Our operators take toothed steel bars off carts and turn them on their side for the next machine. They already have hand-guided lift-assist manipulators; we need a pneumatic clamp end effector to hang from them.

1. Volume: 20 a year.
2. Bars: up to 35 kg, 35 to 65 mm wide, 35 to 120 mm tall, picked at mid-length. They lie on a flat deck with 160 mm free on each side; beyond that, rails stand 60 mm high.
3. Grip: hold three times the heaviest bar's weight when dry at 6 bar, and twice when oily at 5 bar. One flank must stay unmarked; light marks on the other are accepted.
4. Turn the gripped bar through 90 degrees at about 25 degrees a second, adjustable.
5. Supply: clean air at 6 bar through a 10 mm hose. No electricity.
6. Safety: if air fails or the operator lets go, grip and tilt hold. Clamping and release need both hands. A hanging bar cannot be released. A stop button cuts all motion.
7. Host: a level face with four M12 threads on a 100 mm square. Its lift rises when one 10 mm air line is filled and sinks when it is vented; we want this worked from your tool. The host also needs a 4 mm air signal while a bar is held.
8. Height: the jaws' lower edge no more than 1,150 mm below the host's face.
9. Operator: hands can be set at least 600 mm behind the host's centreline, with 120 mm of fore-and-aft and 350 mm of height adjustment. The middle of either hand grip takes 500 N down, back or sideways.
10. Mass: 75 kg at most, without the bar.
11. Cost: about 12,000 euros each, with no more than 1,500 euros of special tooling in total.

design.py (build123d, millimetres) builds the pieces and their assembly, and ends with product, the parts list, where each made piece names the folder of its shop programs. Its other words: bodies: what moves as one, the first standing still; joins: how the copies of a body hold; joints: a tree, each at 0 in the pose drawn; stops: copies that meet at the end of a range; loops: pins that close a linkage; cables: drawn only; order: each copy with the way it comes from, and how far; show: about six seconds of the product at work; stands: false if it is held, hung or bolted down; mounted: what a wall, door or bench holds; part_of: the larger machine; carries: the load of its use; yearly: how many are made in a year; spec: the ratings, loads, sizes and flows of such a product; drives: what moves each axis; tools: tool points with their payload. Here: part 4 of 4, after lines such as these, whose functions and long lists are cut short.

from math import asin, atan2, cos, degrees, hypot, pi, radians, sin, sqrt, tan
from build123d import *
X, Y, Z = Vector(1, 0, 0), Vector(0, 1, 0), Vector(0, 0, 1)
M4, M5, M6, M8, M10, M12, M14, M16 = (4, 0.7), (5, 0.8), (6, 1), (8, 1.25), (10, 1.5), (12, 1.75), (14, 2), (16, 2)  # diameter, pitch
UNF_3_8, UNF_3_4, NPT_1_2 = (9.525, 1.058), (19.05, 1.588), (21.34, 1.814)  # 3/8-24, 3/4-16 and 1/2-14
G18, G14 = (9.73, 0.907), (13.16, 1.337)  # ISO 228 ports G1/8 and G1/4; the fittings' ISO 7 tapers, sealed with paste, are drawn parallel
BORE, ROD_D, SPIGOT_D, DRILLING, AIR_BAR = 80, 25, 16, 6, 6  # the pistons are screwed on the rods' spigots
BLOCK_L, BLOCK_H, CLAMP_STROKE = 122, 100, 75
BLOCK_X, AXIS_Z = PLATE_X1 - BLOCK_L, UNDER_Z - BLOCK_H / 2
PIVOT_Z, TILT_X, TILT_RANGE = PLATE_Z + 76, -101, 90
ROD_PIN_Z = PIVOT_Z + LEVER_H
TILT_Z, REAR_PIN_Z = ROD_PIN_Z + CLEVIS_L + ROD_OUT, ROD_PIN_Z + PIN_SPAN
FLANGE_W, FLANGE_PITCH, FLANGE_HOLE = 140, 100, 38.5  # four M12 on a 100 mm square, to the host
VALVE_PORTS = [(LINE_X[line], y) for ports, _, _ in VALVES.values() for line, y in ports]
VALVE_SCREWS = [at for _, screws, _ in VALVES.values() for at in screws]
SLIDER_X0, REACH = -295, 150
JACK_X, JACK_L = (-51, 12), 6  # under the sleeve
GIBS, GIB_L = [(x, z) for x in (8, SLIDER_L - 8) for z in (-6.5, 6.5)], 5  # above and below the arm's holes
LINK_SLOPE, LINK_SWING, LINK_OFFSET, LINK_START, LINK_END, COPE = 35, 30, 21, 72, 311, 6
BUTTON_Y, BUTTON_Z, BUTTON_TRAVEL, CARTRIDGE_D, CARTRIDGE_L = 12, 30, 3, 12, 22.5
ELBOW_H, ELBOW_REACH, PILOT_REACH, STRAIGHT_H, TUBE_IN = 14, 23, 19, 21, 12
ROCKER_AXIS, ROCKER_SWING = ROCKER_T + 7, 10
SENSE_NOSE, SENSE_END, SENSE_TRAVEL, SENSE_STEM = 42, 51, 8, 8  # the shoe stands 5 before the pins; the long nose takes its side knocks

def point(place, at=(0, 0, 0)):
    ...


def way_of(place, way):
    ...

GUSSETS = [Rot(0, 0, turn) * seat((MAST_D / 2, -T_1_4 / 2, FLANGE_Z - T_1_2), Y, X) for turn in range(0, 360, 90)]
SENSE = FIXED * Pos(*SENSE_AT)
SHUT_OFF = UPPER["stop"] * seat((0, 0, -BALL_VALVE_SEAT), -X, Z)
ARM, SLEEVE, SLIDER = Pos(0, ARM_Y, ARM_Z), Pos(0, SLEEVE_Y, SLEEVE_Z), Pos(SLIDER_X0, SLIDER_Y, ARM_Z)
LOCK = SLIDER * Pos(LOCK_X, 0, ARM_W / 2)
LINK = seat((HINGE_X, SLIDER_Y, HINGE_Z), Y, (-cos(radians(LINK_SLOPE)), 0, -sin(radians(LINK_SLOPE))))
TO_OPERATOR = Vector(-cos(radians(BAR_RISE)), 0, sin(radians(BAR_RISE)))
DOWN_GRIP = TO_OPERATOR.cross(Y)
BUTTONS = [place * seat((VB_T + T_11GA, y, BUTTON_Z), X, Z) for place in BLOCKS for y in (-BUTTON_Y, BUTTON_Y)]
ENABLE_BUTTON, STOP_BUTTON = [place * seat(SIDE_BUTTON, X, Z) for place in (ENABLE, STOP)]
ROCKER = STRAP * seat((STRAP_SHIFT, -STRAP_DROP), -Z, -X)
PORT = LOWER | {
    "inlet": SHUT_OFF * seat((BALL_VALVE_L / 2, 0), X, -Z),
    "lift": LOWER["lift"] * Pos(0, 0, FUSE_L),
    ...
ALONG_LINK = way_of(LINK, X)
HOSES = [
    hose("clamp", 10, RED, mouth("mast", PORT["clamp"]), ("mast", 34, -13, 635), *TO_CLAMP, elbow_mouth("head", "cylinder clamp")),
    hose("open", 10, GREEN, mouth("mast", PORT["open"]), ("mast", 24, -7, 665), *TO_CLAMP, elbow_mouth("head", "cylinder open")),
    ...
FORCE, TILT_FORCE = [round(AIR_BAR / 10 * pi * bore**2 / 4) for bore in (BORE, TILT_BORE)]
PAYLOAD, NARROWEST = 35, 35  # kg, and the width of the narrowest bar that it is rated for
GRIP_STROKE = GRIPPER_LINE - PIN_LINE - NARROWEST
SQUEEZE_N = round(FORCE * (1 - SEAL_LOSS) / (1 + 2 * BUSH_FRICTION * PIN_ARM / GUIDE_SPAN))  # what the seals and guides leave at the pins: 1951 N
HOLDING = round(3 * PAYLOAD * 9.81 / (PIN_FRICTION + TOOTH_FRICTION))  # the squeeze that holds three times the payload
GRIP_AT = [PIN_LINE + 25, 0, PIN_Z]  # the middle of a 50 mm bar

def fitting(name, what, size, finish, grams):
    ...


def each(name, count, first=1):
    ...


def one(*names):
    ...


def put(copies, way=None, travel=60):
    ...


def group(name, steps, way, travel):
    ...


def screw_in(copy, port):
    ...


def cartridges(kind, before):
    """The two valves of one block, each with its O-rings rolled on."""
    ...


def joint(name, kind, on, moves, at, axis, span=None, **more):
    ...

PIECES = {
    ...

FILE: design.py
    **fitting("Signal fitting", "push-in fitting R1/8 taper, 4 mm tube", G18, "nickel", 10), **fitting("Main elbow", "push-in swivel elbow R1/4 taper, 10 mm tube", G14, "white plastic", 24),
    **fitting("Lift elbow", "push-in swivel elbow R1/8 taper, 10 mm tube", G18, "black plastic", 18), **fitting("Tilt elbow", "push-in swivel elbow R1/8 taper, 8 mm tube", G18, "white plastic", 15),
    **fitting("Signal elbow", "push-in swivel elbow R1/8 taper, 4 mm tube", G18, "white plastic", 11),
    **fitting("Lift flow control", "one-way flow control swivel elbow R1/4 taper, 10 mm tube", G14, "white plastic", 38),
    **fitting("Tilt flow control", "one-way flow control swivel elbow 1/2 NPT, 8 mm tube", NPT_1_2, "white plastic", 55),
    **fitting("Clamp check", "pilot-operated check with flow control and bleed button, swivel elbow R1/4 taper, 10 mm tube, 4 mm pilot", G14, "white plastic", 47),
    **fitting("Open elbow", "push-in swivel elbow with bleed button, R1/4 taper, 10 mm tube, 4 mm signal tap", G14, "white plastic", 32),
    **fitting("Down throttle", "exhaust throttle with silencer and lock nut, G1/8", G18, "#d9702a paint", 14),
    **fitting("Silencer", "sintered bronze silencer G1/8", G18, "brass", 10), **fitting("Port plug", "taper screw plug R1/8, hexagon socket", G18, "brass", 3),
    **{name + " weld": {"bought": "MIG wire ISO 14341 G3Si1, laid as a 6 mm fillet", "material": "mild steel S235", "finish": "#5c5e66 steel"} for name in ("Side toe", "Middle toe", "Corner")},
    **{name + " tape": {"bought": "masking tape 18 mm, a few turns", "material": "paper", "finish": "#a9c653 paper", "grams": 1}
       for name in ("Pilot", "Sleeve", "Link", "Slider", "Bundle", "Socket", "Main", "Tilt", "Inner bar", "Outer bar")},
}

CLAMP_FIXED = one("Clamp body", "Clamp rear cap", "Clamp cap seal", "Clamp rod seal", "Clamp rod bush") + each("Guide bush", 4)
CLAMP_MOVING = one("Clamp piston", "Clamp piston seal", "Clamp wear band", "Clamp rod", "Tooling plate") + each("Guide rod", 2) + each("Rod screw", 3)
TILT_FIXED = one("Tilt barrel", "Tilt front cap", "Tilt rear cap", "Tilt rod seal", "Tilt rod bush") + each("Barrel seal", 2) + each("Tie rod", 4) + each("Tie nut", 8)
TILT_MOVING = one("Tilt rod", "Tilt piston", "Tilt piston seal", "Tilt wear band")
FIXED_BEADS, FOOT_BEADS = one("Middle toe weld") + each("Side toe weld", 2) + each("Corner weld", 4), each("Corner weld", 2, 5)
BUTTON_NAMES = ("lift down", "lift up", "clamp on", "release")
BODIES = {
    "mast": one("Mast"),
    "head": one("Top plate", "Fixed jaw", "Middle toe", "Middle pin", "Tie block", "Lever plate", "Lever lug", "Eye bush", "Part valve", "Part valve nut", "Tube clip", "Clip washer", "Clip screw", "Clamp check", "Open elbow")
    + one("Rest screw", "Rest nut", "Bleed cover", "Bleed cover screw") + FIXED_BEADS + each("Port adaptor", 2) + CLAMP_FIXED + each("Side toe", 2) + each("Side pin", 2) + each("Pin washer", 6) + each("Pin screw", 6) + each("Mount dowel", 2) + each("Mount washer", 4) + each("Mount screw", 4)
    + each("Cheek", 2) + each("Yoke dowel", 4) + each("Yoke screw", 4) + each("Yoke middle screw", 4) + each("Lever screw", 4)
    + each("Bearing housing", 2) + each("Bearing outer ring", 2) + each("Bearing screw", 4) + each("Main tape", 2, 2),
    "jaw": one("Moving jaw", "Foot") + FOOT_BEADS + CLAMP_MOVING + each("Gripper", 2) + each("Gripper screw", 2) + each("Jaw screw", 4) + each("Jaw dowel", 2),
    "tilt barrel": TILT_FIXED + one("Double check valve", "Tilt tape") + each("Check valve screw", 2) + each("Tilt flow control", 2) + each("Tilt fitting", 2, 2) + each("Tilt elbow", 2)
    + one("Rear pin", "Rear circlip"),
    "tilt rod": TILT_MOVING + one("Rod clevis", "Pivot pin", "Circlip"),
    "slider": one("Slider", "Weld nut", "Quadrant", "Slider tape", "Bundle tape") + ["Pilot tape-2", "Tilt tape-2"] + each("Gib screw", len(GIBS)),
    "lock lever": one("Lock lever"),
    "handlebar": one("Link", "Link fork", "Crossbar", "Valve strap", "Tilt valve", "Enable valve", "Stop valve", "Pulse valve", "Lift check", "Lift fitting", "Lift elbow", "Down throttle", "Silencer", "Link tape")
    + ["Signal elbow-2"] + each("Link bolt", 2) + each("Link nut", 2) + each("Handle bracket", 2) + each("Valve block", 2) + each("Block screw", 8) + each("Button guard", 2)
    + each("Lift cartridge", 2) + each("Pilot cartridge", 2) + each("Cartridge ring", 4) + each("Nose ring", 4) + each("Grip stem", 2) + each("Grip", 2) + each("Side valve screw", 4) + each("Tilt valve screw", 2) + ["Tilt fitting-4"] + each("Pilot fitting", 2, 4)
    + each("Tilt elbow", 2, 3) + each("Port plug", 2, 3) + one("Inner bar tape", "Outer bar tape") + ["Bundle tape-2", "Tilt tape-3"] + each("Main tape", 2, 4),
    **{name + " button": [copy] for name, copy in zip(BUTTON_NAMES, each("Lift button", 2) + each("Pilot button", 2))},
    "enable button": one("Enable button"), "stop button": one("Stop button"), "rocker": one("Tilt rocker"), "plunger": one("Part plunger", "Sense shoe", "Shoe screw"),
    "shut-off handle": one("Shut-off handle"),
}
# MIG fillets all round, of 6 mm on plate and mast and 4 mm on the handlebar and eye boss; the link's butt weld goes right through its wall.
WELDS = [
    ("Mast flange-1", "Mast-1"), *[(copy, other) for copy in each("Gusset", 4) for other in one("Mast", "Mast flange")], ("Eye boss-1", "Cylinder bracket-1"),
    ("Cylinder bracket-1", "Mast-1"), ("Logic plate-1", "Mast-1"), ("Socket-1", "Hub-1"), ("Fixed jaw-1", "Top plate-1"),
    ("Side toe-1", "Fixed jaw-1"), ("Side toe-2", "Fixed jaw-1"), ("Middle toe-1", "Fixed jaw-1"), ("Foot-1", "Moving jaw-1"), ("Lever lug-1", "Lever plate-1"),
    *[(copy, "Fixed jaw-1") for copy in FIXED_BEADS], *[(copy, "Foot-1") for copy in FOOT_BEADS],
    ("Stub-1", "Mast collar-1"), ("Arm sleeve-1", "Stub-1"), ("Stop ring-1", "Arm-1"), ("Quadrant-1", "Slider-1"), ("Weld nut-1", "Slider-1"),
    ("Link fork-1", "Link-1"), ("Crossbar-1", "Link-1"), ("Handle bracket-1", "Crossbar-1"), ("Handle bracket-2", "Crossbar-1"), ("Valve strap-1", "Crossbar-1"),
]
PRESSED = [  # bushes, seals and pins are sold oversize and drawn as they sit; the dowels are only a light drive fit
           ("Eye bush-1", "Lever lug-1"), ("Rear bush-1", "Eye boss-1"), ("Collar pin-1", "Mast collar-1"),
           ("Tilt rod seal-1", "Tilt front cap-1"), ("Tilt rod bush-1", "Tilt front cap-1"), ("Clamp rod seal-1", "Clamp body-1"), ("Clamp rod bush-1", "Clamp body-1"),
           *[(copy, "Top plate-1") for copy in each("Yoke dowel", 4)], *[(copy, "Clamp body-1") for copy in each("Mount dowel", 2) + each("Guide bush", 4)],
           *[(copy, "Tooling plate-1") for copy in each("Jaw dowel", 2)]]
ALL_TAPE = one("Sleeve tape", "Link tape", "Slider tape", "Socket tape", "Inner bar tape", "Outer bar tape") + each("Pilot tape", 2) + each("Bundle tape", 2) + each("Main tape", 6) + each("Tilt tape", 3)

ORDER = [
    put("Mast-1"), put("Mast flange-1", Z), *[put(copy, way_of(place, X)) for copy, place in zip(each("Gusset", 4), GUSSETS)],
    *group("cylinder bracket", [put("Cylinder bracket-1"), put("Eye boss-1", -Y, 40)], -X, 60), put("Logic plate-1", X),
    *group("collar", [put("Mast collar-1"), put("Stub-1", -Y), put("Arm sleeve-1", -Y)], -Z, 200),
    put(each("Pinch screw", 2), X, 40), put("Collar pin-1", X),
    *group("mast foot", [put("Hub-1"), put("Socket-1", Z)], -Z, 100),
    put(each("Cross bolt", 2), X, 80), put(each("M8 locking nut", 2), -X, 25),
    *group("air logic", [
        put("Manifold-1"), put(each("Port plug", 2), Z, 20), put(each("Valve ring", len(VALVE_PORTS)), X, 10),
        put(one("Dump valve", "Drive valve", "Clamp valve", "Run valve", "Grip valve", "Load-sense valve"), X), put(each("Valve screw", len(VALVE_SCREWS)), X, 40),
        put(one("Hose fuse", "Lift flow control", "Tilt fitting") + each("Main fitting", 2) + each("Signal fitting", 2) + each("Pilot fitting", 3), -Z, 20), put("Main elbow-3", -Z, 20),
        put(["Signal elbow-1", "Main elbow-2"], Z, 20), put(one("Shut-off valve", "Shut-off handle"), Z, 20), put("Main elbow-1", Z, 20)], X, 60),
    put(each("Manifold screw", 4), -X, 25), put("Logic cover-1", X), put(each("Cover screw", 2), -Y, 20), put(each("Cover screw", 2, 3), Y, 20),
    *group("head", [
        put("Top plate-1"), put("Fixed jaw-1", -Z), put(each("Side toe", 2) + one("Middle toe"), X), put(FIXED_BEADS, X), put(each("Side pin", 2) + one("Middle pin"), X),
        put(each("Pin washer", 6), -X, 10), put(each("Pin screw", 6), -X), put(one("Part valve", "Part plunger"), -X, 80), put("Part valve nut-1", X),
        put("Sense shoe-1", X, 20), put("Shoe screw-1", X, 20), *group("rest", [put("Rest screw-1"), put("Rest nut-1", -X)], X, 40),
        put("Tube clip-1", -X, 20), put("Clip washer-1", -X, 10), put("Clip screw-1", -X, 20),
        put(each("Yoke dowel", 4), Z, 20), put(each("Cheek", 2), Z), put("Tie block-1", Z, 160), put(each("Yoke screw", 4) + each("Yoke middle screw", 4), -Z, 40),
        *group("clamp unit", [
            put(CLAMP_FIXED + CLAMP_MOVING), put(each("Jaw dowel", 2), -X, 20), put(each("Mount dowel", 2), Z, 20),
            *group("moving jaw", [put("Moving jaw-1"), put("Foot-1", -X), put(FOOT_BEADS, X), put(each("Gripper", 2), -X, 20), put(each("Gripper screw", 2), -X, 20)], -X, 30),
            put(each("Jaw screw", 4), -X, 40), put(each("Port adaptor", 2), X, 20), put(one("Clamp check", "Open elbow"), X, 20),
            put("Bleed cover-1", X), put("Bleed cover screw-1", X)], -Z, 220),
        put(each("Mount washer", 4), Z, 10), put(each("Mount screw", 4), Z)], -Z, 150),
    *group("keyed shaft", [put("Shaft-1"), put("Key-1", X, 20)], -Y, 200),
    put("Hub set screw-1", X, 30),
    *[step for k, way in ((1, -Y), (2, Y)) for step in (
        put(f"Spacer-{k}", way, 80), put([f"Bearing {part}-{k}" for part in ("housing", "outer ring", "inner ring")], way), put(each("Bearing screw", 2, 2 * k - 1), way, 40),
        put(f"Collar screw-{k}", Z, 8))],
    *group("lever", [put("Lever plate-1"), put("Lever lug-1", -X), put("Eye bush-1", -Y, 30)], -X, 60),
    put(each("Lever screw", 4), -X, 40), put("Rear bush-1", -Y, 40),
    *group("tilt unit", [
        put(TILT_FIXED + TILT_MOVING), put("Rod clevis-1", -Z, 30), put(each("Tilt flow control", 2), -X, 20),
        *group("check block", [put("Double check valve-1"), screw_in("Tilt fitting-2", "check front"), screw_in("Tilt fitting-3", "check rear")], -X, 30),
        put(each("Check valve screw", 2), -X, 40), put(each("Tilt elbow", 2), -X, 20)], -X, 120),
    put(one("Pivot pin", "Rear pin"), -Y, 80), put(one("Circlip", "Rear circlip"), Y, 15),
    *group("arm", [put("Arm-1"), put("Stop ring-1", -X, 20),
                   *group("slider", [put("Slider-1"), put("Quadrant-1", -Z), put("Weld nut-1", Z, 20)], X, 330),
                   put(each("Gib screw", len(GIBS)), Y, 10), put("Lock lever-1", Z, 20)], -X, 100),
    put("Arm washer-1", Y, 5), put("Arm bolt-1", Y, 36), put(each("Jack screw", len(JACK_X)), -Z, 10),
    *group("handlebar", [
        put("Link-1"), put("Link fork-1", -ALONG_LINK), put("Crossbar-1", ALONG_LINK), put(each("Handle bracket", 2), TO_OPERATOR), put("Valve strap-1", -X),
        *group("right handle", [
            put("Valve block-1"), put("Button guard-1", TO_OPERATOR), *cartridges("Lift", 0), put("Port plug-3", -Y, 20),
            screw_in("Lift elbow-1", "right lift"), screw_in("Lift check-1", "right supply"), screw_in("Lift fitting-1", "right supply"), screw_in("Down throttle-1", "right exhaust"),
            put(one("Enable valve", "Enable button"), Y, 20), put(each("Side valve screw", 2), Y, 30), put("Grip stem-1", DOWN_GRIP, 30), put("Grip-1", DOWN_GRIP, 150)], TO_OPERATOR, 40),
        *group("left handle", [
            put("Valve block-2"), put("Button guard-2", TO_OPERATOR), *cartridges("Pilot", 2), put("Port plug-4", Y, 20),
            screw_in("Pulse valve-1", "left feed"), screw_in("Signal elbow-2", "left feed"), screw_in("Pilot fitting-4", "left clamp"), screw_in("Pilot fitting-5", "left release"),
            put(one("Stop valve", "Stop button"), Y, 20), put(each("Side valve screw", 2, 3), Y, 30), put("Grip stem-2", DOWN_GRIP, 30), put("Grip-2", DOWN_GRIP, 150)], TO_OPERATOR, 40),
        put(each("Block screw", 8), -TO_OPERATOR, 25),
        *group("rocker valve", [put(one("Tilt valve", "Tilt rocker")), screw_in("Tilt elbow-3", "rocker raise"), screw_in("Tilt elbow-4", "rocker supply"),
                                screw_in("Tilt fitting-4", "rocker lower"), screw_in("Silencer-1", "rocker exhaust")], -X, 30),
        put(each("Tilt valve screw", 2), X, 20)], ALONG_LINK, 110),
    put(each("Link bolt", 2), -Y), put(each("Link nut", 2), Y, 25),
    {"put": ALL_TAPE, "in_place": "wound"},
]

product = {
    "name": "Pneumatic clamp handling end effector",
    "yearly": 20,
    "part_of": "lift-assist manipulator",
    "stands": False,
    "mounted": ["Mast flange-1"],
    "pieces": PIECES,
    "bodies": BODIES,
    "joins": [[*pair, "weld"] for pair in WELDS] + [[*pair, "press"] for pair in PRESSED] + [
        ["Mast collar-1", "Mast-1", "clamp"], ["Circlip-1", "Pivot pin-1", "snap"], ["Rear circlip-1", "Rear pin-1", "snap"],
        ["Grip-1", "Grip stem-1", "glue"], ["Grip-2", "Grip stem-2", "glue"],
        # the tapes stick by their own adhesive, and those not listed stick to their hoses alone
        ["Sleeve tape-1", "Arm sleeve-1", "glue"], ["Link tape-1", "Link-1", "glue"], ["Slider tape-1", "Slider-1", "glue"], ["Socket tape-1", "Socket-1", "glue"],
        ["Inner bar tape-1", "Crossbar-1", "glue"], ["Outer bar tape-1", "Crossbar-1", "glue"]],
    "joints": [
        joint("tilt", "hinge", "mast", "head", (0, 0, PIVOT_Z), -Y, [0, TILT_RANGE]),
        joint("clamp", "slide", "head", "jaw", (BLOCK_X, 0, AXIS_Z), -X, [0, CLAMP_STROKE]),
        joint("cylinder rock", "hinge", "mast", "tilt barrel", (TILT_X, 0, REAR_PIN_Z), Y),
        joint("tilt stroke", "slide", "tilt barrel", "tilt rod", (TILT_X, 0, TILT_Z), -Z),
        joint("reach", "slide", "mast", "slider", point(ARM, (SLIDER_X0, 0)), X, [0, REACH], after={"reach lock": 180}, holds_by=["Lock lever-1", "Arm-1"]),
        joint("reach lock", "screw", "slider", "lock lever", LOCK.position, Z, [0, 180], pitch=M8[1]),  # half a turn frees the slider; five more take the lever out
        joint("handlebar angle", "hinge", "slider", "handlebar", LINK.position, Y, [-LINK_SWING, LINK_SWING], holds_by=["Link fork-1", "Quadrant-1"]),
        # Buttons, rocker and plunger are sent back by the springs inside their valves; "hand" and "load" say what works them
        *[joint(name, "slide", "handlebar", name + " button", place.position, -TO_OPERATOR, [0, BUTTON_TRAVEL], holds_by="hand") for name, place in zip(BUTTON_NAMES, BUTTONS)],
        joint("enable", "slide", "handlebar", "enable button", ENABLE_BUTTON.position, -TO_OPERATOR, [0, BUTTON_TRAVEL], holds_by="hand"),
        joint("stop", "slide", "handlebar", "stop button", STOP_BUTTON.position, -TO_OPERATOR, [0, BUTTON_TRAVEL], holds_by=["Stop button-1", "Stop valve-1"]),
        joint("tilt rocker", "hinge", "handlebar", "rocker", point(ROCKER, Z * ROCKER_AXIS), Z, [-ROCKER_SWING, ROCKER_SWING], holds_by="hand"),
        joint("part present", "slide", "head", "plunger", SENSE.position, -X, [0, SENSE_TRAVEL], holds_by="load"),
        joint("shut-off", "hinge", "mast", "shut-off handle", SHUT_OFF.position, X, [0, 90], holds_by=["Shut-off handle-1", "Shut-off valve-1"]),
    ],
    "loops": [{"between": ["tilt rod", "head"], "at": [TILT_X, 0, ROD_PIN_Z], "axis": [0, 1, 0]}],
    "stops": [
        {"joint": "tilt", "at": 0, "between": ["Tilt piston-1", "Tilt rear cap-1"]}, {"joint": "tilt", "at": TILT_RANGE, "between": ["Tilt piston-1", "Tilt front cap-1"]},
        {"joint": "clamp", "at": 0, "between": ["Clamp piston-1", "Clamp rear cap-1"]}, {"joint": "clamp", "at": CLAMP_STROKE, "between": ["Clamp piston-1", "Clamp body-1"]},
        {"joint": "reach", "at": 0, "between": ["Slider-1", "Stop ring-1"]}, {"joint": "reach", "at": REACH, "between": ["Slider-1", "Arm sleeve-1"]},
        *[{"joint": "handlebar angle", "at": end, "between": ["Link bolt-2", "Quadrant-1"]} for end in (-LINK_SWING, LINK_SWING)],
    ],
    "drives": [  # pilot checks hold both when the controls are let go
        {"joint": "tilt", "by": ["Tilt barrel-1", "Tilt rod-1"], "rated": round(0.7 * TILT_FORCE * -TILT_X / 1000), "peak": round(TILT_FORCE * -TILT_X / 1000), "speed": 25},
        {"joint": "clamp", "by": ["Clamp body-1", "Clamp rod-1"], "rated": SQUEEZE_N, "peak": FORCE, "speed": 50},
    ],
    "tools": [{"on": "Middle pin-1", "at": GRIP_AT, "payload_kg": PAYLOAD}],
    "carries": [{"on": ["Middle pin-1", *each("Gripper", 2)], "newtons": round(PAYLOAD * 9.81)}],
    # Air, 6 bar from the host through the lock-out valve and the dump valve; there is no electric part.
    #   stop:            a bleed in the dump valve fills "stop" and holds the valve open; the latching stop button, or a cut tube, vents it,
    #                    and the dump valve shuts off and vents the supply of all three drives
    #   clamp cylinder:  5/2 clamp valve -> "clamp" (through the pilot check) and "open" (through the run valve); "check pilot" frees the check
    #   clamp valve:     "enable supply" -> enable valve (right hand) -> "loop" -> pulse valve -> left buttons, 386 away or more -> "clamp pilot",
    #                    and "release pilot" through the load-sense valve; each pilot vents when its button is let go, and a tied-down enable runs out
    #   closing:         the run valve lets the air out of "open" only while "clamp pilot" is held or the grip is proven, so letting go halts the jaw
    #   grip proven:     4.5 bar more in "clamp" than in "open" -> grip valve -> "sense" -> plunger valve -> "part present" -> run valve, drive valve and host
    #   drive valve:     feeds "lift supply" and "tilt supply" only while the jaws are sent open or the grip is proven
    #   tilt cylinder:   "tilt supply" -> rocker valve -> "raise" and "lower" -> double check -> flow controls on the caps;
    #                    at its centre the rocker vents both hoses, so that both checks shut
    #   host's lift:     flow control -> "lift supply" -> non-return valve -> up button -> "lift" -> hose fuse -> manifold (load-sense valve) -> host;
    #                    the down button vents "lift" through its throttle
    # Clamp, lift and tilt are hold-to-run. After a stop or loss of air the checks keep grip, tilt and lift. The bleed buttons free the jaw without air, once the bleed cover is off,
    # and let the head down through its flow controls.
    "cables": HOSES,
    "order": ORDER,
    "show": [
        {"move": {"enable": BUTTON_TRAVEL, "clamp on": BUTTON_TRAVEL}, "seconds": 0.2},
        {"move": {"clamp": GRIP_STROKE, "part present": 5}, "seconds": 1.2},
        {"move": {"enable": 0, "clamp on": 0, "tilt rocker": ROCKER_SWING}, "seconds": 0.2},
        {"move": {"tilt": TILT_RANGE}, "seconds": 2.2},
        {"move": {"tilt rocker": -ROCKER_SWING}, "seconds": 0.3},
        {"move": {"tilt": 0}, "seconds": 2.2},
        {"move": {"tilt rocker": 0, "enable": BUTTON_TRAVEL, "release": BUTTON_TRAVEL}, "seconds": 0.2},
        {"move": {"clamp": 0, "part present": 0}, "seconds": 1.2},
    ],
    "spec": {
        "grams": 68000,  # the pieces added up; to be weighed
        "mates": [["Mast flange-1", f"holes {FLANGE_PITCH}"]],
        "flows": [{"of": "air", "bar": AIR_BAR, "in": list(point(PORT["inlet"], (ELBOW_REACH - 4, 0, ELBOW_H))), "out": list(point(PORT[name], at)),
                   "open": {"shut-off": 0}, "shut": {"shut-off": 90}, "bore": bore}
                  for name, at, bore in (("lift supply", (ELBOW_REACH - 4, 0, ELBOW_H), 4), ("tilt supply", Z * (STRAIGHT_H - 4), 4), ("enable supply", Z * (STRAIGHT_H - 4), 2))],
        "work": [{"drive": "clamp", "by": "fluid", "out": "clamp", "travel": CLAMP_STROKE, "newtons": HOLDING, "rated": FORCE}],
        "loads": [{"on": "Middle pin-1", "newtons": FORCE, "way": [-1, 0, 0]}, {"on": "Gripper-1", "newtons": FORCE, "way": [1, 0, 0]},
                  {"on": "Grip stem-1", "newtons": 500, "way": [0, 0, -1]}, {"on": "Grip stem-2", "newtons": 500, "way": [-1, 0, 0]}, {"on": "Grip stem-2", "newtons": 500, "way": [0, 1, 0]},
                  {"in": "Clamp body-1", "bar": AIR_BAR}, {"in": "Tilt barrel-1", "bar": AIR_BAR}],
    },
}
